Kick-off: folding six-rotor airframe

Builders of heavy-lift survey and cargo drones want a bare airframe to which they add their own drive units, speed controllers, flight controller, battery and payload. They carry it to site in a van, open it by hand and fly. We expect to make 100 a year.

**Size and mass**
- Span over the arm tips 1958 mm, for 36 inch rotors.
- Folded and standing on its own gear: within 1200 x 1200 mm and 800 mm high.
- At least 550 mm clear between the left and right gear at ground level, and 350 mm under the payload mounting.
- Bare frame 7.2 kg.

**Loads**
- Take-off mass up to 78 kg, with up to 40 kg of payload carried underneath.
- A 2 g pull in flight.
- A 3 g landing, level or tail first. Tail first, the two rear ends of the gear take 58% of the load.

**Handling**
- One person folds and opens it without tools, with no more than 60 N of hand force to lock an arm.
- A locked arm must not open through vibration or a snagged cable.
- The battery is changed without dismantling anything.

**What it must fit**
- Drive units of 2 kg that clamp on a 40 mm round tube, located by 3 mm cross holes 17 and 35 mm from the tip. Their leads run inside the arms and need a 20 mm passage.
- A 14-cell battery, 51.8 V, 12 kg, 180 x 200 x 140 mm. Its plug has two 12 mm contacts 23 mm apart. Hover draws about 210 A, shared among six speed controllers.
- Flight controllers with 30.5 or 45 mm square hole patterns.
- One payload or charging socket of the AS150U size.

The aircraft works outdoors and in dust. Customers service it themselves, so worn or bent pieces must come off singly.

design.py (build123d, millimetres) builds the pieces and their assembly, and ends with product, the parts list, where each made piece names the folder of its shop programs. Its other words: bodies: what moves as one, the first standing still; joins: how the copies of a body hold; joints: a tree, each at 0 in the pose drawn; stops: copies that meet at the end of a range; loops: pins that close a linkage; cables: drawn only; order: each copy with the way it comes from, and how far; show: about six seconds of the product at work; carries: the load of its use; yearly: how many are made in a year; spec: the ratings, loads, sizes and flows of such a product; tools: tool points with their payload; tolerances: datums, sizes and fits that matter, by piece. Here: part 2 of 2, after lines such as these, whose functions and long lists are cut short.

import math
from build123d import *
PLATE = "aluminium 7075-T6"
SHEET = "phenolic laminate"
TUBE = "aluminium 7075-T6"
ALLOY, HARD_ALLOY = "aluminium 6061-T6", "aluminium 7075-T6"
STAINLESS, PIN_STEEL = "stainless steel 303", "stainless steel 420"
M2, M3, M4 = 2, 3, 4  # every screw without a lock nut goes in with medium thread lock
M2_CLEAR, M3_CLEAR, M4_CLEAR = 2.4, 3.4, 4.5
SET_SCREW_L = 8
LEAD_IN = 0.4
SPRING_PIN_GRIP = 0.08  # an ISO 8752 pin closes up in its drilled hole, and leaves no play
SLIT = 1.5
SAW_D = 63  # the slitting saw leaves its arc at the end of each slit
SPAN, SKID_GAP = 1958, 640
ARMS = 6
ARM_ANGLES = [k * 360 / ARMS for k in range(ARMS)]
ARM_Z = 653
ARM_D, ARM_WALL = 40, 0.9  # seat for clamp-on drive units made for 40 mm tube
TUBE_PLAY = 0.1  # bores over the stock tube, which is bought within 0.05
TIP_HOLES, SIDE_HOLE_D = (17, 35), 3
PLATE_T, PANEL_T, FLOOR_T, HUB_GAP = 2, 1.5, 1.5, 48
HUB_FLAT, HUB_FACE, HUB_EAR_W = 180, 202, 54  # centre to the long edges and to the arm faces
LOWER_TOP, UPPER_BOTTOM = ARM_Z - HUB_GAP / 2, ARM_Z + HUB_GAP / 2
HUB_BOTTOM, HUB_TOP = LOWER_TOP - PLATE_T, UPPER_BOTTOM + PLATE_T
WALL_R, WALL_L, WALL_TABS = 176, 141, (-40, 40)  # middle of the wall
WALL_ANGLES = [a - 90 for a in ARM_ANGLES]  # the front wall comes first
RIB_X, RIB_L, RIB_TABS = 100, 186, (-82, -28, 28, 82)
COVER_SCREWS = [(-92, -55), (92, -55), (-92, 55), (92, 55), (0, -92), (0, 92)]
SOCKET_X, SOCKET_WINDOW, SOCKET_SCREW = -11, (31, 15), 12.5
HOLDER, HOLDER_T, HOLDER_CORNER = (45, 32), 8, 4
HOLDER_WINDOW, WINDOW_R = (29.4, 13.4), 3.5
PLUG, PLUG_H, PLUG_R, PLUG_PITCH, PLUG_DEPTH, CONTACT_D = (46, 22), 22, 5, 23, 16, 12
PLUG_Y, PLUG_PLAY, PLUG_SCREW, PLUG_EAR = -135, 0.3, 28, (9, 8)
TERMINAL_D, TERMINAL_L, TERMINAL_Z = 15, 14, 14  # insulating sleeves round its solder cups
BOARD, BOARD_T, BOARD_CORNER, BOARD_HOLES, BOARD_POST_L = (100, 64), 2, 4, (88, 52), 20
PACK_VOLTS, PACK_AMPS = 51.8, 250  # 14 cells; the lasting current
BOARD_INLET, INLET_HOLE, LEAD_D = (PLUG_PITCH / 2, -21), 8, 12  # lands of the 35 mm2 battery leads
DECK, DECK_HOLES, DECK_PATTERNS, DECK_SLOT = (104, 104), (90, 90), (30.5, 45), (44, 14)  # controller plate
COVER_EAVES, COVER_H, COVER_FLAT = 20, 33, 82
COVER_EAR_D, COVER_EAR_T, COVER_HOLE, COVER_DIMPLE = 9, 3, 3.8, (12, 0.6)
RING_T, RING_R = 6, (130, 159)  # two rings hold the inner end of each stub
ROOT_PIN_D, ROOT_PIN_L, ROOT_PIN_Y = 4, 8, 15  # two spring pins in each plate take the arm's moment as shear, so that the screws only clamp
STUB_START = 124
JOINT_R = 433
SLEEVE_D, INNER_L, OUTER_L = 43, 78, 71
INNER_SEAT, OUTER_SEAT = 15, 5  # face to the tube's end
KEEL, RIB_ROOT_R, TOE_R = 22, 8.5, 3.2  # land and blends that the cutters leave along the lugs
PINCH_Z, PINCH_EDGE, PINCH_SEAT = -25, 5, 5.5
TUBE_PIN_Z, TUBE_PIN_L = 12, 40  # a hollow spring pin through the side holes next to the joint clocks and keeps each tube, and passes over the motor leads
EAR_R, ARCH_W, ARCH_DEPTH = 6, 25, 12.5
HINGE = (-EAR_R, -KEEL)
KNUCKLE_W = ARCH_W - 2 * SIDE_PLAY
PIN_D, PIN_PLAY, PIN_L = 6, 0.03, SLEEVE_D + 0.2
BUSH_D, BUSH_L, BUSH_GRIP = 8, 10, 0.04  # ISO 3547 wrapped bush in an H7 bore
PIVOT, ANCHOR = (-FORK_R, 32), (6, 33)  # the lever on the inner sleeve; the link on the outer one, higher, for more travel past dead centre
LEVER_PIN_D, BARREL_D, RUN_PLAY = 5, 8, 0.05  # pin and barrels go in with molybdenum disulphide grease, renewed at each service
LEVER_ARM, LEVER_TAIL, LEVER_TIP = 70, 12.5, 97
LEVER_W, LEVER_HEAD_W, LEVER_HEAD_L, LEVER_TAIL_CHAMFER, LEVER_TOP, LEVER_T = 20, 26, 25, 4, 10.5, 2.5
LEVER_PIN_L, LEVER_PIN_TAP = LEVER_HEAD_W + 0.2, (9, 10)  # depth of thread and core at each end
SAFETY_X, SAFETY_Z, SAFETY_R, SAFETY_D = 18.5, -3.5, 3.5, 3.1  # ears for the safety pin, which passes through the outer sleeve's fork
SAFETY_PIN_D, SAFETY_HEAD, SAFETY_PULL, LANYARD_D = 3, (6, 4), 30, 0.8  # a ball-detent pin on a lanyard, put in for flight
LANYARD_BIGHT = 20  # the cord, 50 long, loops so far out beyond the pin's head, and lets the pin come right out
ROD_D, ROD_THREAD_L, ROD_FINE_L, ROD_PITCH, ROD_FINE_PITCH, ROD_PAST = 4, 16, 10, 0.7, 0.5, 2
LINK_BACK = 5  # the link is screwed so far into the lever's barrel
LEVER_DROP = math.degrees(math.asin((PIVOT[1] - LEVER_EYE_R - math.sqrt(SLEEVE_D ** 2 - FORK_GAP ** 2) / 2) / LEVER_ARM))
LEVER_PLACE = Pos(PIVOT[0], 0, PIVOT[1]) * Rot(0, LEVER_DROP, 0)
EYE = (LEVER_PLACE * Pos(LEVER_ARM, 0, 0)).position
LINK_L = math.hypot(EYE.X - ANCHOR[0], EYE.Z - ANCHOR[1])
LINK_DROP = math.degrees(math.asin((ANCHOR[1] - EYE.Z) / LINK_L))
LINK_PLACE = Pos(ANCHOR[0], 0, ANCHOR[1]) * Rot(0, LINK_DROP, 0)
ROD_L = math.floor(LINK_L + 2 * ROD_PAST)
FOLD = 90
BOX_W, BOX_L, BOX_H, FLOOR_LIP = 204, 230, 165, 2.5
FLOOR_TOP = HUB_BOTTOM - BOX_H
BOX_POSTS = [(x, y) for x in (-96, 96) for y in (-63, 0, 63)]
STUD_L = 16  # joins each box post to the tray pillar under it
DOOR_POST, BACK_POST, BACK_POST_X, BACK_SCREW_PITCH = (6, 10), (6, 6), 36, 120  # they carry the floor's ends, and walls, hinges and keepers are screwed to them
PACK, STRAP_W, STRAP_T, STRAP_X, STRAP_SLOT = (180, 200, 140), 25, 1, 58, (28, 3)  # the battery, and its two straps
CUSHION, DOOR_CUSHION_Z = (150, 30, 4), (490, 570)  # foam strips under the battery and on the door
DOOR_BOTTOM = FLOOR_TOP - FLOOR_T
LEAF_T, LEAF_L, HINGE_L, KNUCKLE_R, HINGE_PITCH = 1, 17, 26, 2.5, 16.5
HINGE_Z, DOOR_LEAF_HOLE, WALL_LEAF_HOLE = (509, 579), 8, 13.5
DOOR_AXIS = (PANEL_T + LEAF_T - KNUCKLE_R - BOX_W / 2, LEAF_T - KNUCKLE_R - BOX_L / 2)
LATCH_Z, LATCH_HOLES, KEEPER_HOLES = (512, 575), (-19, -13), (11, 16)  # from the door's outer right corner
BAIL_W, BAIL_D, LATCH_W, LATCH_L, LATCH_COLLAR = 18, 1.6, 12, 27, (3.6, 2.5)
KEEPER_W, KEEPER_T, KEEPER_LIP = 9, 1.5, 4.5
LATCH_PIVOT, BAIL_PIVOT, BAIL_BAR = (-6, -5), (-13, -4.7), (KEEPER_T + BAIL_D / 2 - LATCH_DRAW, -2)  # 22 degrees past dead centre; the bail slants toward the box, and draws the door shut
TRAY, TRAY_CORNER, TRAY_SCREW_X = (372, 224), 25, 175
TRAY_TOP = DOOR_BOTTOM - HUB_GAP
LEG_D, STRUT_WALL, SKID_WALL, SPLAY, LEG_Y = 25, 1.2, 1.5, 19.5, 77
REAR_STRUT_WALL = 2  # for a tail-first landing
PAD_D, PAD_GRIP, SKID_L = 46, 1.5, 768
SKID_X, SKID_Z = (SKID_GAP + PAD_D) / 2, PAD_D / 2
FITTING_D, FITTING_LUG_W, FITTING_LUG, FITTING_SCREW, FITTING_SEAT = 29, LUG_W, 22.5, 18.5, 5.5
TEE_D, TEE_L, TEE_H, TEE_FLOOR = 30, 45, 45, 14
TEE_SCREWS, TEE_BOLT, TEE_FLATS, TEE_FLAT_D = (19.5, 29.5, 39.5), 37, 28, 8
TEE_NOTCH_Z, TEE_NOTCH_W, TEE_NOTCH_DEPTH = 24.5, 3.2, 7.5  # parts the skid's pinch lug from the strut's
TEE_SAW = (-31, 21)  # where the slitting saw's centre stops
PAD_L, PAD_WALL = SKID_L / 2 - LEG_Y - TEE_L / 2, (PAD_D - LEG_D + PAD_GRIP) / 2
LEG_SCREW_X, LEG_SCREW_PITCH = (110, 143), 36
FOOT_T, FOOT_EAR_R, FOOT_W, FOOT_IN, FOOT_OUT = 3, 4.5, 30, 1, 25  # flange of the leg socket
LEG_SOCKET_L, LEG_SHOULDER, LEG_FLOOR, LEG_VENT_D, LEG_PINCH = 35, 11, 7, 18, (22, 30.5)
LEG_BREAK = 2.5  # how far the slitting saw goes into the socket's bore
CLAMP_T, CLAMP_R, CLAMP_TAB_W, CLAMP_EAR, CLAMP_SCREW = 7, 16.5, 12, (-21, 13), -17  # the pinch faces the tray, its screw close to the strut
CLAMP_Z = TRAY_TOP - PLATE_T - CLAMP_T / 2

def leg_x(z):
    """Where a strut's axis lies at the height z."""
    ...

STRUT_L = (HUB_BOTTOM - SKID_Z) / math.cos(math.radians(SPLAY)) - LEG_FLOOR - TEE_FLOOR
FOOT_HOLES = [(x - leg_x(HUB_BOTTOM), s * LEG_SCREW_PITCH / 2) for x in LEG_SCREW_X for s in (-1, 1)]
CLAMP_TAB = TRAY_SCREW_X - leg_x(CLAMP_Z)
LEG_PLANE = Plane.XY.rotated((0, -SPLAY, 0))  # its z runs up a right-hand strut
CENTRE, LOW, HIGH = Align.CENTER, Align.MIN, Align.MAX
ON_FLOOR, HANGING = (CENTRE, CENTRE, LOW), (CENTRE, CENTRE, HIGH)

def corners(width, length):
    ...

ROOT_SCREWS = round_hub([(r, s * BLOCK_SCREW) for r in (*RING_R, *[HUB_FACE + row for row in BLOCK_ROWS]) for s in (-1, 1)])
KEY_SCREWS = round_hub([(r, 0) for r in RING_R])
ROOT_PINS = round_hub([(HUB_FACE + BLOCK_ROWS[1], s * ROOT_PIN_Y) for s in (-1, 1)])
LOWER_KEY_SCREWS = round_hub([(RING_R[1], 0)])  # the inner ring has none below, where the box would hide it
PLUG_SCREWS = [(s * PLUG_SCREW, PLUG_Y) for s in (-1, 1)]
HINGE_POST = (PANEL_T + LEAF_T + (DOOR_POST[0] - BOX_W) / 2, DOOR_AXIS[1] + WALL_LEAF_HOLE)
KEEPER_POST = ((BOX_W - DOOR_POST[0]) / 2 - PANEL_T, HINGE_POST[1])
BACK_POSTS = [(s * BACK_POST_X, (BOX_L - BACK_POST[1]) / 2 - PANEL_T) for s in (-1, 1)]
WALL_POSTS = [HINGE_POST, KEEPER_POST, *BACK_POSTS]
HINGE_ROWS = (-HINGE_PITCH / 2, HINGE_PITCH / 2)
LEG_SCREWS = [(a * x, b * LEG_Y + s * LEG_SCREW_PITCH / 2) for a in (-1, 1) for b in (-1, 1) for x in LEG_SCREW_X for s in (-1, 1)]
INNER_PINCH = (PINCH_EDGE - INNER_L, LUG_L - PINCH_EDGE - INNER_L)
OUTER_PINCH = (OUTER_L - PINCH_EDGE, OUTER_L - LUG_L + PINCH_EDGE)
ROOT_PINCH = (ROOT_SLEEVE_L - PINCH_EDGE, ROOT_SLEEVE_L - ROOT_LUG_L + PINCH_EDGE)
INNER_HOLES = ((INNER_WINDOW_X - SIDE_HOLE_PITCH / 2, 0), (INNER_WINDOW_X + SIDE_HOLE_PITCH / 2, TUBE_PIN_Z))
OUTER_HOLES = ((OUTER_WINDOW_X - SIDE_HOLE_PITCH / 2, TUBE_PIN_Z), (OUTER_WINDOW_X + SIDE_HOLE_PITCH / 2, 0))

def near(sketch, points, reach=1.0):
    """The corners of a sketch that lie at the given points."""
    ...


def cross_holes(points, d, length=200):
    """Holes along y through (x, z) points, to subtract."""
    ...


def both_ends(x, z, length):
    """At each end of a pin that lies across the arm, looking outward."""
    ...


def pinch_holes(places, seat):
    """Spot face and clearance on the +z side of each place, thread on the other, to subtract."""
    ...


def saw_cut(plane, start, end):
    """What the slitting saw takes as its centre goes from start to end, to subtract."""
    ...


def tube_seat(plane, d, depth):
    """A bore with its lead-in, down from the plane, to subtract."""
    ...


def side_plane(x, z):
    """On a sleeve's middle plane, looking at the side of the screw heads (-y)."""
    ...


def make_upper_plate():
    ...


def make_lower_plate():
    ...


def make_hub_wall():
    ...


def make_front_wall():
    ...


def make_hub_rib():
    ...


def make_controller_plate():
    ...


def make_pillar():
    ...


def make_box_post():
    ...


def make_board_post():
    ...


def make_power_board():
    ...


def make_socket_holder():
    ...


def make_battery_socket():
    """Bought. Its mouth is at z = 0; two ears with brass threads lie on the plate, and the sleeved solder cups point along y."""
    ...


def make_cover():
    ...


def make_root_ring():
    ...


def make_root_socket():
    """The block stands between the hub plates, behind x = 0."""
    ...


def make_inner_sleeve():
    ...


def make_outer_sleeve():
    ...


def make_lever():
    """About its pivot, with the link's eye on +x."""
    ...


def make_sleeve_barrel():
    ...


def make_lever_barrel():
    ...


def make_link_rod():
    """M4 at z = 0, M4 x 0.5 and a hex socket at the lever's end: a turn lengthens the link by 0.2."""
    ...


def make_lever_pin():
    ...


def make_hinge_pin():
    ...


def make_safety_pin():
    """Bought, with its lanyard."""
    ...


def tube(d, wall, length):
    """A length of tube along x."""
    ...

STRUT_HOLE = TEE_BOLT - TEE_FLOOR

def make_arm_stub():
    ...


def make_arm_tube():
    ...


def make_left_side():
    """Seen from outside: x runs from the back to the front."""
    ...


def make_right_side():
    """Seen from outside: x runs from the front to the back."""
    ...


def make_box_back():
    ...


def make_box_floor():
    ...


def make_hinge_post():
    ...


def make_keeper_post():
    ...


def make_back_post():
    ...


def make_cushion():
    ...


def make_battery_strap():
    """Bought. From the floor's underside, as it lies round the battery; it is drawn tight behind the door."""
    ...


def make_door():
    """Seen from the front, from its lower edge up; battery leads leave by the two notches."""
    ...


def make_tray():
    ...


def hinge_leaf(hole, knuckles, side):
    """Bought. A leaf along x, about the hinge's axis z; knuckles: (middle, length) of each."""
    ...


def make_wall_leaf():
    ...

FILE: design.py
def make_door_leaf():
    return hinge_leaf(DOOR_LEAF_HOLE, [(0, HINGE_L / 2 - 0.2)], 1)


# The bought draw latch is drawn from the door's outer right corner: x to the right, y into the box.
def make_latch_base():
    """A pressed channel with two drawn, tapped collars; its ears carry the lever's rivet."""
    inner = LATCH_W - 2 * LEAF_T - 0.2
    with BuildPart() as base:
        with BuildSketch():
            with Locations((LATCH_PIVOT[0] + 2, 0)):
                Rectangle(LATCH_L - 9, LEAF_T, align=(HIGH, HIGH))
                Rectangle(4, -LATCH_PIVOT[1], align=(HIGH, HIGH))
            with Locations(LATCH_PIVOT):
                Circle(2)
        extrude(amount=inner / 2, both=True)
        with Locations((0, -LEAF_T)):
            Box(LATCH_L, LATCH_W, inner - 2 * LEAF_T, align=(HIGH, HIGH, CENTRE), mode=Mode.SUBTRACT)
        with Locations(LATCH_PIVOT):
            Cylinder(0.95, LATCH_W)
        with Locations(*[side_plane(x, 0) for x in LATCH_HOLES]):
            Cylinder(LATCH_COLLAR[0] / 2, LATCH_COLLAR[1], align=ON_FLOOR)
        add(cross_holes([(x, 0) for x in LATCH_HOLES], M2), mode=Mode.SUBTRACT)
    return base.part


def make_latch_lever():
    x, y = LATCH_PIVOT
    with BuildPart() as lever:
        with BuildSketch():
            with BuildLine():
                Polyline((x, y + 3), (BAIL_PIVOT[0], 0), (4 - LATCH_L, 0), (2 - LATCH_L, y - 2), (-LATCH_L, y - 2), (-LATCH_L, y - 3.2), (x, y - 3.2))
                ThreePointArc((x, y - 3.2), (x + 3.1, y - 0.1), (x, y + 3))
            make_face()
            with Locations(LATCH_PIVOT):
                Circle(1, mode=Mode.SUBTRACT)
            with Locations(BAIL_PIVOT):
                Circle(BAIL_D / 2 + 0.05, mode=Mode.SUBTRACT)
        extrude(amount=LATCH_W / 2, both=True)
        with BuildSketch():
            with Locations((0, y - 2.2)):
                Rectangle(LATCH_L, 10, align=(HIGH, LOW))
            with Locations((x - 1, y)):
                Rectangle(10, 10, align=(LOW, CENTRE))
        extrude(amount=LATCH_W / 2 - LEAF_T, both=True, mode=Mode.SUBTRACT)
        with BuildSketch(Plane.XZ) as plan:
            Rectangle(2 * LATCH_L, LATCH_W)
            fillet(plan.vertices(), 4)
        extrude(amount=10, both=True, mode=Mode.INTERSECT)
    return lever.part


def make_latch_bail():
    (x0, y0), (x1, y1), half, inner = BAIL_PIVOT, BAIL_BAR, BAIL_W / 2, LATCH_W / 2 - LEAF_T
    with BuildPart() as bail:
        with BuildLine() as wire:
            FilletPolyline((x0, y0, inner), (x0, y0, half), (x1, y1, half), (x1, y1, -half), (x0, y0, -half), (x0, y0, -inner), radius=2)
        with BuildSketch(Plane(origin=(x0, y0, inner))):
            Circle(BAIL_D / 2)
        sweep(path=wire.wire())
    return bail.part


def make_latch_keeper():
    lip = BAIL_BAR[1] - BAIL_D / 2 - 0.2
    with BuildPart() as keeper:
        with BuildSketch() as section:
            with Locations((0, lip - KEEPER_T)):
                Rectangle(KEEPER_T, KEEPER_HOLES[1] + 4 - lip, align=(LOW, LOW))
                Rectangle(KEEPER_LIP, KEEPER_T, align=(LOW, LOW))
            fillet(near(section, [(0, lip - KEEPER_T)]), 2)
        extrude(amount=KEEPER_W / 2, both=True)
        with Locations(*[Pos(0, y, 0) * Rot(0, 90, 0) for y in KEEPER_HOLES]):
            Cylinder(M2_CLEAR / 2, 4 * KEEPER_T, mode=Mode.SUBTRACT)
    return keeper.part


# ================================================================ landing gear
def make_leg_socket():
    """From where the strut's axis meets the hub's underside; x points outward."""
    with BuildPart() as socket:
        with BuildSketch():  # a wedge carries the slanted sleeve
            with Locations((FOOT_IN, 0)):
                Circle(FOOT_W / 2)
                Rectangle(FOOT_OUT - FOOT_IN, FOOT_W, align=(LOW, CENTRE))
        extrude(amount=-LEG_SOCKET_L)
        with BuildSketch() as flange:
            (x0, _), (x1, _) = min(FOOT_HOLES), max(FOOT_HOLES)
            with Locations(((x0 + x1) / 2, 0)):
                RectangleRounded(x1 - x0 + 2 * FOOT_EAR_R, LEG_SCREW_PITCH + 2 * FOOT_EAR_R, FOOT_EAR_R)
            with Locations((FOOT_IN, 0)):
                Rectangle(FOOT_OUT - FOOT_IN, FOOT_W, align=(LOW, CENTRE))
            fillet(near(flange, [(x1 + FOOT_EAR_R, s * FOOT_W / 2) for s in (-1, 1)]), 2.8)
            with Locations(*FOOT_HOLES):
                Circle(M3_CLEAR / 2, mode=Mode.SUBTRACT)
        extrude(amount=-FOOT_T)
        split(bisect_by=LEG_PLANE.offset(-LEG_SHOULDER), keep=Keep.TOP)
        with BuildSketch(LEG_PLANE.offset(-LEG_SHOULDER)) as section:
            Circle(FITTING_D / 2)
            Rectangle(FITTING_LUG, FITTING_LUG_W, align=(LOW, CENTRE))
            fillet([v for v in section.vertices() if 0 < v.X < FITTING_D / 2 - 0.1], 4.5)
        extrude(amount=LEG_SHOULDER - LEG_SOCKET_L)
        mouth = LEG_PLANE.offset(-LEG_SOCKET_L).reverse()
        add(tube_seat(mouth, LEG_D, LEG_SOCKET_L - LEG_FLOOR), mode=Mode.SUBTRACT)
        with Locations(LEG_PLANE):
            Cylinder(LEG_VENT_D / 2, LEG_SOCKET_L, mode=Mode.SUBTRACT)
        add(pinch_holes([LEG_PLANE.location * side_plane(FITTING_SCREW, -s) for s in LEG_PINCH], FITTING_SEAT), mode=Mode.SUBTRACT)
        add(saw_cut(Plane.XZ, *LEG_SAW), mode=Mode.SUBTRACT)
    return socket.part


def make_mirrored_leg_socket():
    """So that the pinch screws of all four sockets face away from their twins."""
    return mirror(make_leg_socket(), Plane.XZ)


LEG_SAW = [(p.X, p.Z) for p in (LEG_PLANE.from_local_coords((LEG_D / 2 - LEG_BREAK + SAW_D / 2, 0, -s)) for s in (LEG_SOCKET_L + SAW_D, LEG_PINCH[0]))]


def make_tray_clamp():
    """From the strut's axis at half its thickness; x points outward. The slit runs along the tab's side."""
    with BuildPart() as clamp:
        with BuildSketch() as plan:
            Circle(CLAMP_R)
            SlotArc(Edge.make_line((0, 0), (CLAMP_TAB, 0)), CLAMP_TAB_W)
            Rectangle(-CLAMP_EAR[0], CLAMP_EAR[1], align=(HIGH, LOW))
            roots = [v for v in plan.vertices() if abs(math.hypot(v.X, v.Y) - CLAMP_R) < 0.01 and abs(v.Y) > 1]
            fillet(roots + near(plan, [(CLAMP_EAR[0], CLAMP_TAB_W / 2)]), TOE_R)
            with Locations((CLAMP_TAB, 0)):
                Circle(M4 / 2, mode=Mode.SUBTRACT)
            with Locations((0, CLAMP_TAB_W / 2)):
                Rectangle(-CLAMP_TAB, SLIT, align=(HIGH, LOW), mode=Mode.SUBTRACT)
        extrude(amount=CLAMP_T / 2, both=True)
        with Locations(LEG_PLANE):
            Cylinder((LEG_D + TUBE_PLAY) / 2, 4 * CLAMP_T, mode=Mode.SUBTRACT)
        with Locations(Pos(CLAMP_SCREW, CLAMP_TAB_W / 2, 0) * Rot(-90, 0, 0)):
            Cylinder(M3_CLEAR / 2, CLAMP_TAB_W, align=ON_FLOOR, mode=Mode.SUBTRACT)
            Cylinder(M3 / 2, CLAMP_R, align=HANGING, mode=Mode.SUBTRACT)
    return clamp.part


def make_mirrored_tray_clamp():
    return mirror(make_tray_clamp(), Plane.XZ)


def make_skid_tee():
    """The skid runs along y, the strut along z; one slit lets three screws pinch both."""
    with BuildPart() as tee:
        Cylinder(TEE_D / 2, TEE_L, rotation=(90, 0, 0))
        Cylinder(FITTING_D / 2, TEE_H, align=ON_FLOOR)
        Box(FITTING_LUG_W, FITTING_LUG, TEE_H, align=(CENTRE, HIGH, LOW))
        with BuildSketch(Plane.YZ):
            with Locations((-FITTING_LUG, TEE_NOTCH_Z)):
                SlotOverall(2 * TEE_NOTCH_DEPTH, TEE_NOTCH_W)
        extrude(amount=FITTING_LUG_W / 2, both=True, mode=Mode.SUBTRACT)
        add(tube_seat(Plane.XY.offset(TEE_H), LEG_D, TEE_H - TEE_FLOOR), mode=Mode.SUBTRACT)
        add(tube_seat(Plane.XZ.offset(TEE_L / 2), LEG_D, TEE_L), mode=Mode.SUBTRACT)
        add(pinch_holes([Pos(0, -FITTING_SCREW, z) * Rot(0, 90, 0) for z in TEE_SCREWS], FITTING_SEAT), mode=Mode.SUBTRACT)
        with Locations(Pos(0, 0, TEE_BOLT) * Rot(0, 90, 0)):
            Cylinder(M3_CLEAR / 2, TEE_D, mode=Mode.SUBTRACT)
            with Locations(Pos(0, 0, TEE_FLATS / 2), Pos(0, 0, -TEE_FLATS / 2) * Rot(180, 0, 0)):
                Cylinder(TEE_FLAT_D / 2, 2, align=ON_FLOOR, mode=Mode.SUBTRACT)
        add(saw_cut(Plane.YZ, (TEE_SAW[0], TEE_H + SAW_D), TEE_SAW), mode=Mode.SUBTRACT)
    return tee.part


def leg_strut(wall):
    with BuildPart() as strut:
        add(tube(LEG_D, wall, STRUT_L))
        chamfer(strut.edges().filter_by(GeomType.CIRCLE).group_by(SortBy.RADIUS)[-1], LEAD_IN)
        with Locations((STRUT_HOLE, 0)):
            Cylinder(M3_CLEAR / 2, 2 * LEG_D, mode=Mode.SUBTRACT)
    return strut.part


def make_strut():
    return leg_strut(STRUT_WALL)


def make_rear_strut():
    return leg_strut(REAR_STRUT_WALL)


def make_skid():
    with BuildPart() as skid:
        add(tube(LEG_D, SKID_WALL, SKID_L))
    return skid.part


def make_skid_pad():
    with BuildPart() as pad:
        add(tube(PAD_D, PAD_WALL, PAD_L))
    return pad.part


# ================================================================ standard parts
def cap_screw(d, length):
    """ISO 4762."""
    head, key = {M2: (3.8, 1.5), M3: (5.5, 2.5), M4: (7, 3)}[d]
    with BuildPart() as screw:
        Cylinder(head / 2, d, align=ON_FLOOR)
        chamfer(screw.edges().sort_by(Axis.Z)[-1], d / 10)
        Cylinder(d / 2, length, align=HANGING)
        with BuildSketch(Plane.XY.offset(d)):
            RegularPolygon(key / 2, 6, major_radius=False)
        extrude(amount=-0.55 * d, mode=Mode.SUBTRACT)
    return screw.part


def button_screw(d, length):
    """ISO 7380."""
    head, height, key = {M3: (5.7, 1.65, 2), M4: (7.6, 2.2, 2.5)}[d]
    with BuildPart() as screw:
        with BuildSketch(Plane.XZ):
            with BuildLine():
                Polyline((head / 5, height), (0, height), (0, -length), (d / 2, -length), (d / 2, 0), (head / 2, 0), (head / 2, 0.15 * height))
                RadiusArc((head / 2, 0.15 * height), (head / 5, height), -0.65 * head)
            make_face()
        revolve(axis=Axis.Z)
        with BuildSketch(Plane.XY.offset(height)):
            RegularPolygon(key / 2, 6, major_radius=False)
        extrude(amount=-0.6 * height, mode=Mode.SUBTRACT)
    return screw.part


def set_screw(d, length):
    """ISO 4026."""
    with BuildPart() as screw:
        Cylinder(d / 2, length, align=HANGING)
        with BuildSketch():
            RegularPolygon(d / 4, 6, major_radius=False)
        extrude(amount=-2, mode=Mode.SUBTRACT)
    return screw.part


def nut(d):
    """ISO 10511."""
    flats, height, collar = {M3: (5.5, 2.4, 1.6)}[d]
    with BuildPart() as body:
        with BuildSketch():
            RegularPolygon(flats / 2, 6, major_radius=False)
        extrude(amount=height)
        Cylinder(flats / 2 - 0.15, height + collar, align=ON_FLOOR)
        Cylinder(d / 2, height + collar, align=ON_FLOOR, mode=Mode.SUBTRACT)
    return body.part


def spring_pin(d, length):
    """ISO 8752, without its slit."""
    with BuildPart() as pin:
        Cylinder((d + SPRING_PIN_GRIP) / 2, length, align=HANGING)
        chamfer(pin.edges().filter_by(GeomType.CIRCLE), d / 10)
        Cylinder(0.3 * d, length, align=HANGING, mode=Mode.SUBTRACT)
    return pin.part


def make_hinge_bush():
    with BuildPart() as bush:
        Cylinder((BUSH_D + BUSH_GRIP) / 2, BUSH_L, align=HANGING)
        chamfer(bush.edges().filter_by(GeomType.CIRCLE), 0.3)
        Cylinder(PIN_D / 2, BUSH_L, align=HANGING, mode=Mode.SUBTRACT)
    return bush.part


# ================================================================ places
def standing(origin, across, out):
    """For a flat piece on edge: its x along across, its thickness along out."""
    return Plane(origin=origin, x_dir=across, z_dir=out).location


def from_above(points, z):
    return [Pos(x, y, z) for x, y in points]


def from_below(points, z):
    return [Pos(x, y, z) * Rot(180, 0, 0) for x, y in points]


def on_each(frames, *places):
    return [frame * place for frame in frames for place in places]


def pinch_screws(xs):
    return [side_plane(x, PINCH_Z) * Pos(0, 0, PINCH_SEAT) for x in xs]


RAYS = [Pos(0, 0, ARM_Z) * Rot(0, 0, a) for a in ARM_ANGLES]
JOINTS = on_each(RAYS, Pos(JOINT_R, 0, 0))
WALLS = [Rot(0, 0, a) * standing((WALL_R - PANEL_T / 2, 0, ARM_Z), (0, 1, 0), (1, 0, 0)) for a in WALL_ANGLES]
HOLDER_PLACE = WALLS[0] * Pos(SOCKET_X, 0, 0) * Rot(0, 180, 0)
CORNERS = [(s, y) for s in (1, -1) for y in (-LEG_Y, LEG_Y)]

LEG_TOPS = [Pos(s * leg_x(HUB_BOTTOM), y, HUB_BOTTOM) * Rot(0, 0, 90 - 90 * s) for s, y in CORNERS]
CLAMPS = [Pos(s * leg_x(CLAMP_Z), y, CLAMP_Z) * Rot(0, 0, 90 - 90 * s) for s, y in CORNERS]
SOCKET_NAMES = ["Leg socket-1", "Mirrored leg socket-1", "Mirrored leg socket-2", "Leg socket-2"]
CLAMP_NAMES = ["Mirrored tray clamp-1", "Tray clamp-1", "Tray clamp-2", "Mirrored tray clamp-2"]
STRUT_NAMES = ["Strut-1", "Rear strut-1", "Strut-2", "Rear strut-2"]
HANDS = [1 if s * y < 0 else -1 for s, y in CORNERS]  # 1 where a fitting's own -y faces away from its twin
TEES = [Pos(s * SKID_X, y, SKID_Z) * Rot(0, -s * SPLAY, 0) for s, y in CORNERS]
BOX_Z, BOARD_Z = FLOOR_TOP + BOX_H / 2, LOWER_TOP + BOARD_POST_L
DOOR_HINGES = [Pos(*DOOR_AXIS, z) for z in HINGE_Z]
LATCHES = [Pos(BOX_W / 2, -BOX_L / 2 - PANEL_T, z) for z in LATCH_Z]
LEAF_OUT, LEAF_IN = KNUCKLE_R - LEAF_T - PANEL_T, KNUCKLE_R

PLACES = {
    "Pillar": from_above(LEG_SCREWS + COVER_SCREWS + corners(*DECK_HOLES), LOWER_TOP) + from_above(BOX_POSTS, TRAY_TOP),
    "Lower screw": from_below(ROOT_SCREWS + LOWER_KEY_SCREWS + COVER_SCREWS + corners(*DECK_HOLES) + corners(*BOARD_HOLES), HUB_BOTTOM),
    "Root pin": from_below(ROOT_PINS, HUB_BOTTOM) + from_above(ROOT_PINS, HUB_TOP),
    "Socket screw": from_below(PLUG_SCREWS, HUB_BOTTOM),
    "Upper screw": from_above(ROOT_SCREWS + KEY_SCREWS + LEG_SCREWS, HUB_TOP),
    "Leg screw": from_below(LEG_SCREWS, HUB_BOTTOM - FOOT_T),
    "Post screw": from_above(BOX_POSTS + WALL_POSTS, LOWER_TOP) + from_below(BOX_POSTS, TRAY_TOP - PLATE_T),
    "Floor screw": from_below(WALL_POSTS, DOOR_BOTTOM),
    "Back screw": [Pos(x, BOX_L / 2, BOX_Z + z) * Rot(-90, 0, 0) for x, z in corners(2 * BACK_POST_X, BACK_SCREW_PITCH)],
    "Cushion": from_above([(0, y) for x, y in BOX_POSTS if x > 0], FLOOR_TOP) + [Pos(0, -BOX_L / 2, z) * Rot(-90, 0, 0) for z in DOOR_CUSHION_Z],
    "Post stud": from_above(BOX_POSTS, FLOOR_TOP + (STUD_L - FLOOR_T) / 2),
    "Board screw": from_above(corners(*BOARD_HOLES), BOARD_Z + BOARD_T),
    "Controller screw": from_above(corners(*DECK_HOLES), UPPER_BOTTOM + PANEL_T),
    "Cover screw": from_above(COVER_SCREWS, HUB_TOP + COVER_EAR_T),
    "Holder screw": [WALLS[0] * Pos(SOCKET_X, s * SOCKET_SCREW, PANEL_T) for s in (-1, 1)],
    "Holder set screw": [HOLDER_PLACE * Pos(s * (HOLDER_WINDOW[0] / 2 + SET_SCREW_L), 0, HOLDER_T / 2) * Rot(0, 90 * s, 0) for s in (-1, 1)],
    "Root pinch screw": on_each(on_each(RAYS, Pos(HUB_FACE, 0, 0)), *pinch_screws(ROOT_PINCH)),
    "Inner pinch screw": on_each(JOINTS, *pinch_screws(INNER_PINCH)),
    "Outer pinch screw": on_each(JOINTS, *pinch_screws(OUTER_PINCH)),
    "Hinge bush": on_each(JOINTS, *both_ends(*HINGE, KNUCKLE_W)),
    "Tube pin": on_each(JOINTS, *[side_plane(*hole) * Pos(0, 0, TUBE_PIN_L / 2) for hole in (INNER_HOLES[1], OUTER_HOLES[0])]),
    "Safety pin": on_each(JOINTS, LEVER_PLACE * side_plane(SAFETY_X, SAFETY_Z) * Pos(0, 0, LEVER_W / 2)),
    "Hinge pin": on_each(JOINTS, side_plane(*HINGE) * Pos(0, 0, -PIN_L / 2)),
    "Pin screw": on_each(JOINTS, *both_ends(*HINGE, PIN_L)),
    "Lever pin": on_each(JOINTS, side_plane(*PIVOT) * Pos(0, 0, -LEVER_PIN_L / 2)),
    "Lever screw": on_each(JOINTS, *both_ends(*PIVOT, LEVER_PIN_L)),
    "Sleeve barrel": on_each(JOINTS, LINK_PLACE * side_plane(0, 0)),
    "Lever barrel": on_each(JOINTS, LINK_PLACE * side_plane(LINK_L, 0)),
    "Link set screw": on_each(JOINTS, LINK_PLACE * side_plane(LINK_L, 0) * Pos(0, 0, LEVER_W / 2)),
    "Link rod": on_each(JOINTS, LINK_PLACE * Pos((LINK_L - ROD_L) / 2, 0, 0) * Rot(0, 90, 0)),
    "Leg pinch screw": [top * LEG_PLANE.location * Pos(FITTING_SCREW, -hand * FITTING_SEAT, -s) * Rot(90 * hand, 0, 0)
                        for top, hand in zip(LEG_TOPS, HANDS) for s in LEG_PINCH],
    "Clamp pinch screw": [clamp * Pos(CLAMP_SCREW, -hand * CLAMP_EAR[1], 0) * Rot(90 * hand, 0, 0) for clamp, hand in zip(CLAMPS, HANDS)],
    "Tray screw": [Pos(s * TRAY_SCREW_X, y, TRAY_TOP) for s, y in CORNERS],
    "Tee pinch screw": on_each(TEES, *[Pos(FITTING_SEAT, -FITTING_SCREW, z) * Rot(0, 90, 0) for z in TEE_SCREWS]),
    "Tee bolt": on_each(TEES, Pos(TEE_FLATS / 2, 0, TEE_BOLT) * Rot(0, 90, 0)),
    "Tee nut": on_each(TEES, Pos(-TEE_FLATS / 2, 0, TEE_BOLT) * Rot(0, -90, 0)),
    "Wall leaf screw": on_each(DOOR_HINGES, *[Pos(LEAF_OUT, WALL_LEAF_HOLE, z) * Rot(0, -90, 0) for z in HINGE_ROWS]),
    "Door leaf screw": on_each(DOOR_HINGES, *[Pos(DOOR_LEAF_HOLE, LEAF_OUT, z) * Rot(90, 0, 0) for z in HINGE_ROWS]),
    "Door leaf nut": on_each(DOOR_HINGES, *[Pos(DOOR_LEAF_HOLE, LEAF_IN, z) * Rot(-90, 0, 0) for z in HINGE_ROWS]),
    "Latch screw": on_each(LATCHES, *[Pos(x, PANEL_T, 0) * Rot(-90, 0, 0) for x in LATCH_HOLES]),
    "Keeper screw": on_each(LATCHES, *[Pos(KEEPER_T, y, 0) * Rot(0, 90, 0) for y in KEEPER_HOLES]),
}


def placed(places, piece):
    return [place * piece for place in places]


if __name__ == "__main__":
    m3x8, m3x12, m3_nut = cap_screw(M3, 8), cap_screw(M3, 12), nut(M3)
    button_m3x8, set_m3x8 = button_screw(M3, 8), set_screw(M3, SET_SCREW_L)
    assembly = Compound(children=[
        Pos(0, 0, HUB_BOTTOM) * make_lower_plate(),  # Lower plate-1
        Pos(0, 0, UPPER_BOTTOM) * make_upper_plate(),  # Upper plate-1
        WALLS[0] * make_front_wall(),  # Front wall-1
        *placed(WALLS[1:], make_hub_wall()),  # Hub wall
        *placed([standing((s * RIB_X - PANEL_T / 2, 0, ARM_Z), (0, 1, 0), (1, 0, 0)) for s in (1, -1)], make_hub_rib()),  # Hub rib
        *placed(PLACES["Pillar"], make_pillar()),  # Pillar
        Pos(0, 0, HUB_TOP) * make_cover(),  # Cover-1
        Pos(0, 0, UPPER_BOTTOM) * make_controller_plate(),  # Controller plate-1
        *placed(from_above(corners(*BOARD_HOLES), LOWER_TOP), make_board_post()),  # Board post
        Pos(0, 0, BOARD_Z) * make_power_board(),  # Power board-1
        HOLDER_PLACE * make_socket_holder(),  # Socket holder-1
        Pos(0, PLUG_Y, HUB_BOTTOM) * make_battery_socket(),  # Battery socket-1
        *placed(on_each(RAYS, Pos(HUB_FACE, 0, 0)), make_root_socket()),  # Root socket
        *placed(on_each(RAYS, *[Pos(r, 0, 0) for r in RING_R]), make_root_ring()),  # Root ring
        *placed(on_each(RAYS, Pos(STUB_START, 0, 0)), make_arm_stub()),  # Arm stub
        *placed(JOINTS, make_inner_sleeve()),  # Inner sleeve
        *placed(JOINTS, make_outer_sleeve()),  # Outer sleeve
        *placed(on_each(JOINTS, Pos(OUTER_SEAT, 0, 0)), make_arm_tube()),  # Arm tube
        *placed(PLACES["Hinge bush"], make_hinge_bush()),  # Hinge bush
        *placed(PLACES["Hinge pin"], make_hinge_pin()),  # Hinge pin
        *placed(on_each(JOINTS, LEVER_PLACE), make_lever()),  # Lever
        *placed(PLACES["Lever pin"], make_lever_pin()),  # Lever pin
        *placed(PLACES["Link rod"], make_link_rod()),  # Link rod
        *placed(PLACES["Sleeve barrel"], make_sleeve_barrel()),  # Sleeve barrel
        *placed(PLACES["Lever barrel"], make_lever_barrel()),  # Lever barrel
        *placed(PLACES["Safety pin"], make_safety_pin()),  # Safety pin
        *placed(PLACES["Tube pin"], spring_pin(SIDE_HOLE_D, TUBE_PIN_L)),  # Tube pin
        *placed(PLACES["Root pin"], spring_pin(ROOT_PIN_D, ROOT_PIN_L)),  # Root pin
        standing((PANEL_T - BOX_W / 2, 0, BOX_Z), (0, -1, 0), (-1, 0, 0)) * make_left_side(),  # Left side-1
        standing((BOX_W / 2 - PANEL_T, 0, BOX_Z), (0, 1, 0), (1, 0, 0)) * make_right_side(),  # Right side-1
        standing((0, BOX_L / 2, BOX_Z), (1, 0, 0), (0, -1, 0)) * make_box_back(),  # Box back-1
        Pos(0, 0, DOOR_BOTTOM) * make_box_floor(),  # Box floor-1
        *placed(from_above(BOX_POSTS, FLOOR_TOP), make_box_post()),  # Box post
        Pos(*HINGE_POST, FLOOR_TOP) * make_hinge_post(),  # Hinge post-1
        Pos(*KEEPER_POST, FLOOR_TOP) * make_keeper_post(),  # Keeper post-1
        *placed(on_each(from_above(BACK_POSTS, FLOOR_TOP), Rot(0, 0, 90)), make_back_post()),  # Back post
        *placed(PLACES["Cushion"], make_cushion()),  # Cushion
        *placed(from_above([(-STRAP_X, 0), (STRAP_X, 0)], DOOR_BOTTOM), make_battery_strap()),  # Battery strap
        standing((0, -BOX_L / 2, DOOR_BOTTOM), (1, 0, 0), (0, -1, 0)) * make_door(),  # Door-1
        *placed(on_each(DOOR_HINGES, Rot(0, 0, 90)), make_wall_leaf()),  # Wall leaf
        *placed(DOOR_HINGES, make_door_leaf()),  # Door leaf
        *placed(LATCHES, make_latch_base()),  # Latch base
        *placed(LATCHES, make_latch_lever()),  # Latch lever
        *placed(LATCHES, make_latch_bail()),  # Latch bail
        *placed(LATCHES, make_latch_keeper()),  # Latch keeper
        Pos(0, 0, TRAY_TOP - PLATE_T) * make_tray(),  # Tray-1
        *placed(CLAMPS[1:3], make_tray_clamp()),  # Tray clamp
        *placed(CLAMPS[::3], make_mirrored_tray_clamp()),  # Mirrored tray clamp
        *placed(LEG_TOPS[::3], make_leg_socket()),  # Leg socket
        *placed(LEG_TOPS[1:3], make_mirrored_leg_socket()),  # Mirrored leg socket
        *placed(on_each(TEES[::2], Pos(0, 0, TEE_FLOOR) * Rot(0, -90, 0)), make_strut()),  # Strut
        *placed(on_each(TEES[1::2], Pos(0, 0, TEE_FLOOR) * Rot(0, -90, 0)), make_rear_strut()),  # Rear strut
        *placed(TEES, make_skid_tee()),  # Skid tee
        *placed([Pos(s * SKID_X, -SKID_L / 2, SKID_Z) * Rot(0, 0, 90) for s in (1, -1)], make_skid()),  # Skid
        *placed([Pos(s * SKID_X, y * SKID_L / 2 / LEG_Y, SKID_Z) * Rot(0, 0, -90 * y / LEG_Y) for s, y in CORNERS], make_skid_pad()),  # Skid pad
        *placed(PLACES["Lower screw"], m3x8),  # Lower screw
        *placed(PLACES["Upper screw"], m3x8),  # Upper screw
        *placed(PLACES["Leg screw"], m3x12),  # Leg screw
        *placed(PLACES["Post screw"], m3x8),  # Post screw
        *placed(PLACES["Post stud"], set_screw(M3, STUD_L)),  # Post stud
        *placed(PLACES["Board screw"], m3x8),  # Board screw
        *placed(PLACES["Controller screw"], m3x8),  # Controller screw
        *placed(PLACES["Cover screw"], m3x12),  # Cover screw
        *placed(PLACES["Holder screw"], button_m3x8),  # Holder screw
        *placed(PLACES["Holder set screw"], set_m3x8),  # Holder set screw
        *placed(PLACES["Socket screw"], m3x8),  # Socket screw
        *placed(PLACES["Floor screw"], button_m3x8),  # Floor screw
        *placed(PLACES["Back screw"], button_screw(M3, 6)),  # Back screw
        *placed(PLACES["Link set screw"], set_m3x8),  # Link set screw
        *placed(PLACES["Root pinch screw"], m3x12),  # Root pinch screw
        *placed(PLACES["Inner pinch screw"], m3x12),  # Inner pinch screw
        *placed(PLACES["Outer pinch screw"], m3x12),  # Outer pinch screw
        *placed(PLACES["Pin screw"], button_screw(M4, 6)),  # Pin screw
        *placed(PLACES["Lever screw"], button_m3x8),  # Lever screw
        *placed(PLACES["Leg pinch screw"], m3x12),  # Leg pinch screw
        *placed(PLACES["Clamp pinch screw"], m3x12),  # Clamp pinch screw
        *placed(PLACES["Tray screw"], cap_screw(M4, 10)),  # Tray screw
        *placed(PLACES["Tee pinch screw"], m3x12),  # Tee pinch screw
        *placed(PLACES["Tee bolt"], cap_screw(M3, 35)),  # Tee bolt
        *placed(PLACES["Tee nut"], m3_nut),  # Tee nut
        *placed(PLACES["Wall leaf screw"], button_m3x8),  # Wall leaf screw
        *placed(PLACES["Door leaf screw"], button_m3x8),  # Door leaf screw
        *placed(PLACES["Door leaf nut"], m3_nut),  # Door leaf nut
        *placed(PLACES["Latch screw"], cap_screw(M2, 4)),  # Latch screw
        *placed(PLACES["Keeper screw"], cap_screw(M2, 8)),  # Keeper screw
    ])


# ================================================================ product
CARBON, BLACK, BRIGHT, FLAKE = "#202124 plastic", "#121214 anodised aluminium", "stainless steel", "#161618 zinc flake steel"


def names(piece, *numbers):
    return [f"{piece}-{n}" for n in numbers or range(1, len(PLACES[piece]) + 1)]


def pair(piece, n):
    """The two copies that belong to arm, leg or latch number n."""
    return names(piece, 2 * n - 1, 2 * n)


def spot(frame, x=0, y=0, z=0):
    return [round(v, 4) for v in (frame * Pos(x, y, z)).position]


def way(frame, x=0, y=0, z=0):
    return [round(v, 6) for v in (frame * Pos(x, y, z)).position - frame.position]


def put(copies, direction, travel):
    return {"put": copies, "from": direction, "travel": travel}


def driven(piece, numbers=(), travel=20):
    """Screws, nuts and pins go in along their own axes: a step for each direction."""
    steps = {}
    for n in numbers or range(1, len(PLACES[piece]) + 1):
        steps.setdefault(tuple(way(PLACES[piece][n - 1], z=1)), []).append(f"{piece}-{n}")
    return [put(copies, list(direction), travel) for direction, copies in steps.items()]


def made(material, finish, *pieces):
    return {p: {"folder": p.lower().replace(" ", "_"), "material": material, "finish": finish} for p in pieces}


def bought(name, *pieces, **more):
    return {p: {"bought": name, **more} for p in pieces}


def link_swing():
    """How far the link turns on the lever between shut and folded."""
    reach = math.dist(PIVOT, (HINGE[0] + ANCHOR[1] - HINGE[1], HINGE[1] - ANCHOR[0] + HINGE[0]))
    return math.degrees(math.acos((LEVER_ARM ** 2 + LINK_L ** 2 - reach ** 2) / (2 * LEVER_ARM * LINK_L))) + LINK_DROP - LEVER_DROP


UP, DOWN, FRONT, BACK = [0, 0, 1], [0, 0, -1], [0, -1, 0], [0, 1, 0]
SIX, FOUR, TWO = range(1, ARMS + 1), range(1, 5), (1, 2)
HUB_PILLARS = len(PLACES["Pillar"]) - len(BOX_POSTS)
FIRST_KEY, LAST_KEY = len(ROOT_SCREWS) + 1, len(ROOT_SCREWS) + len(LOWER_KEY_SCREWS)
HANGING_POSTS = len(BOX_POSTS) + len(WALL_POSTS)
DOOR_SWING, LATCH_SWING, BAIL_FREE, BAIL_SWING = 197, 105, 55, 95  # the bail comes off its keeper, and is then swung clear
TOGGLE = math.floor(100 * link_swing()) / 100
OVER_CENTRE = math.dist(PIVOT, ANCHOR) + LINK_L - LEVER_ARM  # the squeeze at dead centre, on top of LINK_PRELOAD
PRELOAD_TURN = math.ceil(100 * math.degrees(OVER_CENTRE / (ANCHOR[1] - HINGE[1]))) / 100

pieces = {
    **made(PLATE, "#202124 anodised aluminium", "Lower plate", "Upper plate", "Box floor", "Door", "Tray"),
    **made(SHEET, CARBON, "Front wall", "Hub wall", "Hub rib", "Controller plate", "Left side", "Right side", "Box back"),
    **made(TUBE, "#202124 anodised aluminium", "Arm stub", "Arm tube", "Strut", "Rear strut", "Skid"),
    **made(ALLOY, BLACK, "Root socket", "Root ring", "Leg socket", "Mirrored leg socket", "Tray clamp", "Mirrored tray clamp", "Skid tee",
           "Pillar", "Box post", "Board post", "Hinge post", "Keeper post", "Back post"),
    **made(HARD_ALLOY, "#121214 hard anodised aluminium", "Inner sleeve", "Outer sleeve", "Lever"),
    **made(ALLOY, "#c0281e anodised aluminium", "Socket holder"),
    **made(PIN_STEEL, BRIGHT, "Hinge pin"),
    **made(PIN_STEEL, "blackened steel", "Lever pin", "Link rod", "Sleeve barrel", "Lever barrel"),
    **made("PA12", "#18181a plastic", "Cover"),
    **made("foam", "#1a1b1e rubber", "Skid pad", "Cushion"),
    **made("FR4", "green plastic", "Power board"),
    **bought("anti-spark battery panel socket, 2 poles of 12 mm, 120 V, 250 A continuous, 600 A peak", "Battery socket",
             material="PA6-GF30 V0", finish="black plastic", grams=50),
    **bought("hook-and-loop battery strap 25 x 800 with steel loop", "Battery strap", material="fabric", finish="black fabric", grams=16),
    **bought("stainless ball-detent pin 3 x 20 with lanyard", "Safety pin", material=STAINLESS, finish="blackened steel"),
    **bought("ISO 8752 stainless spring pin 3 x 40", "Tube pin", material="stainless spring steel 301", finish="blackened steel"),
    **bought("ISO 8752 stainless spring pin 4 x 8", "Root pin", material="stainless spring steel 301", finish="blackened steel"),
    **bought("ISO 3547 PTFE-lined plain bush 6 x 8 x 10", "Hinge bush", material="phosphor bronze", finish="steel", grams=1.6),
    **bought("stainless butt hinge 26 x 34", "Wall leaf", "Door leaf", material="stainless steel 304", finish=BRIGHT),
    **bought("stainless toggle draw latch 27 mm with spring-wire bail", "Latch base", "Latch lever", "Latch bail", material="stainless steel 304", finish=BRIGHT),
    **bought("stainless corner keeper for draw latch", "Latch keeper", material="stainless steel 304", finish=BRIGHT),
    **bought("ISO4762 M3x8", "Lower screw", "Upper screw", "Post screw", "Board screw", "Controller screw", "Socket screw", finish=FLAKE),
    **bought("ISO4762 M3x12", "Leg screw", "Cover screw", "Root pinch screw", "Inner pinch screw", "Outer pinch screw",
             "Leg pinch screw", "Clamp pinch screw", "Tee pinch screw", finish=FLAKE),
    **bought("ISO4762 M3x35", "Tee bolt", finish=FLAKE),
    **bought("ISO4762 M4x10", "Tray screw", finish=FLAKE),
    **bought("ISO4762 M2x4", "Latch screw", finish=BRIGHT),
    **bought("ISO4762 M2x8", "Keeper screw", finish=BRIGHT),
    **bought("ISO7380 M3x8", "Holder screw", "Lever screw", "Wall leaf screw", "Door leaf screw", "Floor screw", finish=FLAKE),
    **bought("ISO7380 M3x6", "Back screw", finish=FLAKE),
    **bought("ISO7380 M4x6", "Pin screw", finish=FLAKE),
    **bought("ISO4026 M3x16", "Post stud", finish=FLAKE),
    **bought("ISO4026 M3x8", "Link set screw", "Holder set screw", finish=FLAKE),  # with brass tips
    **bought("ISO10511 M3", "Tee nut", "Door leaf nut", finish=FLAKE),
}
pieces["Link rod"]["threads"] = [
    {"male": True, "d": ROD_D, "pitch": ROD_PITCH, "from": [0, 0, 0], "to": [0, 0, ROD_THREAD_L]},
    {"male": True, "d": ROD_D, "pitch": ROD_FINE_PITCH, "from": [0, 0, ROD_L], "to": [0, 0, ROD_L - ROD_FINE_L]}]
for piece, pitch in (("Sleeve barrel", ROD_PITCH), ("Lever barrel", ROD_FINE_PITCH)):
    pieces[piece]["threads"] = [{"male": False, "d": ROD_D, "pitch": pitch, "from": [-BARREL_D / 2, 0, 0], "to": [BARREL_D / 2, 0, 0]}]

bodies = {"frame": ["Lower plate-1"],
          "door": ["Door-1", *names("Door leaf", *TWO), *names("Latch base", *TWO), *names("Door leaf screw"), *names("Door leaf nut"),
                   *names("Latch screw"), *names("Cushion", 4, 5)]}
joints, loops, stops, joins = [], [], [], []
for n, joint in zip(SIX, JOINTS):
    across = way(joint, y=1)
    bodies[f"arm {n}"] = [f"Outer sleeve-{n}", f"Arm tube-{n}", f"Tube pin-{2 * n}", *pair("Hinge bush", n), *pair("Outer pinch screw", n)]
    bodies[f"lever {n}"] = [f"Lever-{n}"]
    bodies[f"link {n}"] = [f"Link rod-{n}", f"Sleeve barrel-{n}", f"Lever barrel-{n}", f"Link set screw-{n}"]
    bodies[f"pin {n}"] = [f"Safety pin-{n}"]
    # One four-bar: with the safety pin drawn, lifting the lever past dead centre frees the arm, and the heel ends all three joints.
    # The lever only swings from 4 under to 49 over its shut place; the loop sets that, so it has no range of its own
    joints += [
        {"name": f"pin {n}", "type": "slide", "on": f"lever {n}", "moves": f"pin {n}", "at": spot(PLACES["Safety pin"][n - 1]), "axis": way(joint, y=-1),
         "range": [0, SAFETY_PULL], "loose": True},
        {"name": f"fold {n}", "type": "hinge", "on": "frame", "moves": f"arm {n}", "at": spot(joint, HINGE[0], 0, HINGE[1]), "axis": across, "range": [-PRELOAD_TURN, FOLD]},
        {"name": f"lever {n}", "type": "hinge", "on": "frame", "moves": f"lever {n}", "at": spot(joint, PIVOT[0], 0, PIVOT[1]), "axis": way(joint, y=-1)},
        {"name": f"toggle {n}", "type": "hinge", "on": f"lever {n}", "moves": f"link {n}", "at": spot(joint, *EYE), "axis": way(joint, y=-1), "range": [0, TOGGLE]}]
    loops.append({"between": [f"link {n}", f"arm {n}"], "at": spot(joint, ANCHOR[0], 0, ANCHOR[1]), "axis": across})
    stops += [{"joint": f"fold {n}", "at": at, "between": [f"Outer sleeve-{n}", f"Inner sleeve-{n}"]} for at in (0, FOLD)]
    stops += [{"joint": f"toggle {n}", "at": 0, "between": [f"Lever-{n}", f"Outer sleeve-{n}"]},
              {"joint": f"toggle {n}", "at": TOGGLE, "between": [f"Outer sleeve-{n}", f"Inner sleeve-{n}"]}]
    joins += [[f"Root socket-{n}", f"Arm stub-{n}", "clamp"], [f"Inner sleeve-{n}", f"Arm stub-{n}", "clamp"],
              [f"Outer sleeve-{n}", f"Arm tube-{n}", "clamp"], *[[bush, f"Outer sleeve-{n}", "press"] for bush in pair("Hinge bush", n)]]
    joins += [[pin, f"{sleeve} sleeve-{n}", "press"] for pin, sleeve in zip(pair("Tube pin", n), ("Inner", "Outer"))]
    joins += [[pin, f"Root socket-{n}", "press"] for pin in pair("Root pin", n) + pair("Root pin", n + ARMS)]
for n in FOUR:
    skid = f"Skid-{(n + 1) // 2}"
    joins += [[fitting, STRUT_NAMES[n - 1], "clamp"] for fitting in (SOCKET_NAMES[n - 1], CLAMP_NAMES[n - 1], f"Skid tee-{n}")]
    joins += [[f"Skid tee-{n}", skid, "clamp"], [f"Skid pad-{n}", skid, "press"]]
joins += [[cushion, "Door-1" if cushion in bodies["door"] else "Box floor-1", "glue"] for cushion in names("Cushion")]
joins += [[strap, "Box floor-1", "glue"] for strap in names("Battery strap", *TWO)]  # taped to its underside, so that they stay when open
joints.append({"name": "door", "type": "hinge", "on": "frame", "moves": "door", "at": spot(DOOR_HINGES[0]), "axis": DOWN,
               "range": [0, DOOR_SWING], "after": {f"{part} {n}": swing for n in TWO for part, swing in (("latch", LATCH_SWING), ("bail", BAIL_SWING))}})
stops += [{"joint": "door", "at": at, "between": ["Door-1", other]} for at, other in ((0, "Right side-1"), (DOOR_SWING, "Strut-2"))]
for n, latch in zip(TWO, LATCHES):
    bodies[f"latch {n}"], bodies[f"bail {n}"] = [f"Latch lever-{n}"], [f"Latch bail-{n}"]
    joints += [
        {"name": f"latch {n}", "type": "hinge", "on": "door", "moves": f"latch {n}", "at": spot(latch, *LATCH_PIVOT), "axis": UP, "range": [0, LATCH_SWING]},
        {"name": f"bail {n}", "type": "hinge", "on": f"latch {n}", "moves": f"bail {n}", "at": spot(latch, *BAIL_PIVOT), "axis": DOWN, "slack": True}]
pieces["Latch bail"]["flexible"] = True
pieces["Battery socket"]["threads"] = [{"male": False, "d": M3, "pitch": 0.5, "from": [s * PLUG_SCREW, 0, PLATE_T], "to": [s * PLUG_SCREW, 0, PLATE_T + PLUG_EAR[1]]} for s in (-1, 1)]
pieces["Latch base"]["threads"] = [{"male": False, "d": M2, "pitch": 0.4, "from": [x, 0, 0], "to": [x, -LATCH_COLLAR[1], 0]} for x in LATCH_HOLES]

# Comb fixtures hold the hub's walls and the box's sides upright while their plates go on
# The battery leads are soldered to socket and board before the upper plate goes on; cables have no step
order = [
    {"put": ["Lower plate-1"]},
    put(names("Pillar", *range(1, HUB_PILLARS + 1)) + names("Board post", *FOUR), UP, 10),
    *driven("Lower screw", range(LAST_KEY + 1, len(PLACES["Lower screw"]) + 1)),
    put(SOCKET_NAMES, DOWN, 10), *driven("Leg screw"), put(["Battery socket-1"], UP, 30), *driven("Socket screw")]
for n, ray in zip(SIX, RAYS):  # the stub lines up its socket and rings before they are pinned and screwed
    order += [{"group": f"root {n}", "steps": [{"put": [f"Arm stub-{n}"]}, put([f"Root socket-{n}"], way(ray, x=-1), 130),
                                               *[put([ring], way(ray, x=-1), 60) for ring in pair("Root ring", n)[::-1]]]},
              put([f"@root {n}"], UP, 60)]

order += [
    *driven("Root pin", range(1, len(ROOT_PINS) + 1)), *driven("Lower screw", range(FIRST_KEY, LAST_KEY + 1)),
    *driven("Lower screw", range(1, FIRST_KEY)), *driven("Root pinch screw"),
    {"group": "box", "steps": [
        {"put": ["Box floor-1"]}, put(names("Pillar", *range(HUB_PILLARS + 1, HUB_PILLARS + len(BOX_POSTS) + 1)), DOWN, 20),
        *driven("Post stud"), put(names("Box post", *SIX) + ["Hinge post-1", "Keeper post-1"] + names("Back post", *TWO), UP, 20), *driven("Floor screw"),
        put(names("Cushion", 1, 2, 3), UP, 170), {"put": names("Battery strap", *TWO), "in_place": "threaded"},
        put(["Left side-1", "Right side-1"], UP, 170), put(["Box back-1"], UP, 170), *driven("Back screw"),
        {"group": "door", "steps": [
            {"put": ["Door-1"]}, *[put([f"Door leaf-{n}", f"Wall leaf-{n}"], BACK, 20) for n in TWO], *driven("Door leaf screw"), *driven("Door leaf nut"),
            *[put([f"Latch base-{n}", f"Latch lever-{n}", f"Latch bail-{n}"], FRONT, 20) for n in TWO], *driven("Latch screw"),
            put(names("Cushion", 4, 5), BACK, 20)]},
        put(["@door"], FRONT, 40), *driven("Wall leaf screw"), put(names("Latch keeper", *TWO), FRONT, 40), *driven("Keeper screw")]},
    put(["@box"], DOWN, 20), *driven("Post screw", range(1, HANGING_POSTS + 1)),
    put(["Power board-1"], UP, 40), *driven("Board screw"),
    {"group": "front wall", "steps": [{"put": ["Socket holder-1"]}, *driven("Holder set screw"), put(["Front wall-1"], FRONT, 10), *driven("Holder screw")]},
    put(["@front wall"], UP, 60), put(names("Hub wall", *range(1, ARMS)) + names("Hub rib", *TWO), UP, 60),
    put(["Upper plate-1"], UP, 20), *driven("Root pin", range(len(ROOT_PINS) + 1, 2 * len(ROOT_PINS) + 1)), *driven("Upper screw"),
    put(["Controller plate-1"], UP, 20), *driven("Controller screw"), put(["Cover-1"], UP, 20), *driven("Cover screw"),
    put(["Tray-1"], DOWN, 20), *driven("Post screw", range(HANGING_POSTS + 1, len(PLACES["Post screw"]) + 1))]
for n in TWO:  # the tee's bolt clocks each strut, and the tray's screw its clamp, before anything is pinched
    two, up = (2 * n - 1, 2 * n), way(TEES[2 * n - 1], z=1)
    order += [
        {"group": f"gear {n}", "steps": [
            {"put": [f"Skid-{n}"]}, *[put([tee], BACK, SKID_L) for tee in pair("Skid tee", n)],
            put([f"Skid pad-{two[0]}"], FRONT, 300), put([f"Skid pad-{two[1]}"], BACK, 300), put(STRUT_NAMES[2 * n - 2:2 * n], up, 50),
            *driven("Tee bolt", two, 45), *driven("Tee nut", two), put(CLAMP_NAMES[2 * n - 2:2 * n], up, 260)]},
        put([f"@gear {n}"], [-v for v in up], 260)]
order += [*driven("Tray screw"), *driven("Leg pinch screw"), *driven("Clamp pinch screw"), *driven("Tee pinch screw")]
for n, joint in zip(SIX, JOINTS):
    out, side, along = way(joint, x=1), way(joint, y=-1), way(joint * LINK_PLACE, x=1)
    two = (2 * n - 1, 2 * n)
    order += [
        put([f"Inner sleeve-{n}"], out, 80), *driven("Tube pin", two[:1], 50), *driven("Inner pinch screw", two),
        {"group": f"arm {n}", "steps": [{"put": [f"Outer sleeve-{n}"]}, *driven("Hinge bush", two), put([f"Arm tube-{n}"], out, 80),
                                        *driven("Tube pin", two[1:], 50), *driven("Outer pinch screw", two), put([f"Sleeve barrel-{n}"], side, 20),
                                        {"put": [f"Link rod-{n}"], "path": [[10 * v for v in along], [0, 0, 30]]}]},
        put([f"@arm {n}"], out, 30), put([f"Hinge pin-{n}"], side, 50), *driven("Pin screw", two),
        {"group": f"lever {n}", "steps": [{"put": [f"Lever-{n}"]}, put([f"Lever barrel-{n}"], side, 25)]},
        # The link is run deep into the sleeve's barrel, the lever is laid on, and a key backs the link out into the lever's barrel.
        {"put": [f"@lever {n}"], "path": [[LINK_BACK * v for v in along], way(joint, x=40, z=40)]}, put([f"Lever pin-{n}"], side, 30),
        # With the lever lifted, the link is turned until the lever just shuts snug, then on by LINK_PRELOAD (one and a half turns), and locked.
        *driven("Lever screw", two), *driven("Link set screw", [n]), *driven("Safety pin", [n], SAFETY_PULL)]

product = {
    "name": "Folding carbon hexacopter frame, 1958 mm",
    "yearly": 100,
    "pieces": pieces,
    "bodies": bodies,
    "joins": joins,
    "joints": joints,
    "loops": loops,
    "stops": stops,
    "order": order,
    # Rail: 51.8 V (58.8 V full), from the buyer's 14-cell pack through the battery socket and two 35 mm2 silicone leads to the power board,
    # whose six pairs of pads feed the buyer's speed controllers. No motor, sensor, cell or stop button is supplied.
    # A hover at 78 kg on six 36 inch rotors takes 11 kW, 212 A. Socket, leads and board bear 250 A for good, and the 600 A of a 2 g pull for seconds.
    "cables": [{"d": LEAD_D, "finish": finish, "through": [
        ["frame", [s * BOARD_INLET[0], PLUG_Y + PLUG[1] / 2 + TERMINAL_L, HUB_BOTTOM + TERMINAL_Z], BACK],
        ["frame", [s * BOARD_INLET[0], -BOARD[1] / 2 - LEAD_D, BOARD_Z + BOARD_T + LEAD_D / 2], BACK],
        ["frame", [s * BOARD_INLET[0], BOARD_INLET[1], BOARD_Z + BOARD_T + LEAD_D / 2], BACK]]} for s, finish in ((-1, "red rubber"), (1, "black rubber"))]
    + [{"d": LANYARD_D, "finish": "black plastic", "through": [  # each safety pin hangs from the screw of its lever
        [f"pin {n}", spot(pin, z=SAFETY_HEAD[1]), way(pin, z=1)],
        [f"lever {n}", spot(pin, x=-SAFETY_X / 2, z=SAFETY_HEAD[1] + LANYARD_BIGHT), way(pin, x=-1)],
        ["frame", spot(screw, z=M3 / 2), way(screw, z=-1)]]} for n, pin, screw in zip(SIX, PLACES["Safety pin"], PLACES["Lever screw"][::2])],
    "tolerances": {
        "Inner sleeve": {"general": "ISO 2768-mK", "features": [
            {"at": [-INNER_L / 2, 0, 0], "d": ARM_D + TUBE_PLAY, "size": "H8"},
            {"at": [HINGE[0], (ARCH_W + 4) / 2, HINGE[1]], "d": PIN_D, "size": "H7", "position": 0.05, "ra": 0.8}]},
        "Outer sleeve": {"general": "ISO 2768-mK", "features": [
            {"at": [OUTER_L / 2, 0, 0], "d": ARM_D + TUBE_PLAY, "size": "H8"},
            {"at": [HINGE[0], 0, HINGE[1]], "d": BUSH_D, "size": "H7", "position": 0.05, "ra": 0.8}]}},
    "tools": [{"on": "Tray-1", "at": [0, 0, TRAY_TOP - PLATE_T], "payload_kg": 40}],
    "carries": [{"on": ["Box floor-1"], "newtons": 120}, {"on": ["Tray-1"], "newtons": 400}],  # battery and payload
    "show": [{"move": {f"pin {n}": SAFETY_PULL for n in SIX}, "seconds": 0.5}, {"move": {f"toggle {n}": TOGGLE for n in SIX}, "seconds": 2},
             {"move": {f"toggle {n}": 0 for n in SIX}, "seconds": 2}, {"move": {f"pin {n}": 0 for n in SIX}, "seconds": 0.5},
             {"move": {**{f"latch {n}": LATCH_SWING for n in TWO}, **{f"bail {n}": BAIL_FREE for n in TWO}}, "seconds": 0.4},
             {"move": {f"bail {n}": BAIL_SWING for n in TWO}, "seconds": 0.3}, {"move": {"door": 110}, "seconds": 0.8},
             {"move": {"door": 0}, "seconds": 0.8}, {"move": {f"bail {n}": BAIL_FREE for n in TWO}, "seconds": 0.3},
             {"move": {f"{part} {n}": 0 for n in TWO for part in ("latch", "bail")}, "seconds": 0.4}],
    "spec": {"grams": 7200,
             "size": [SPAN, None, HUB_TOP + COVER_H], "volts": PACK_VOLTS, "use": "aircraft, outdoor",
             "loads": [{"on": "Arm tube-1", "newtons": 256, "way": UP, "at": spot(RAYS[0], SPAN / 2 - TIP_HOLES[1])},  # a 2 g pull at 78 kg; all arms are alike
                       {"on": "Arm tube-2", "newtons": 60, "way": DOWN, "at": spot(RAYS[1], SPAN / 2 - TIP_HOLES[1])},  # a 2 kg drive unit in a 3 g landing
                       {"on": "Tray-1", "newtons": 1200, "way": DOWN}, {"on": "Box floor-1", "newtons": 360, "way": DOWN},  # payload and battery in that landing
                       # That landing, tail first: the frame pitches over, so that 58% of its mass acts on the two rear skid ends.
                       {"on": "Skid-1", "newtons": 670, "way": UP, "at": [SKID_X, SKID_L / 2, SKID_Z]}]},
}
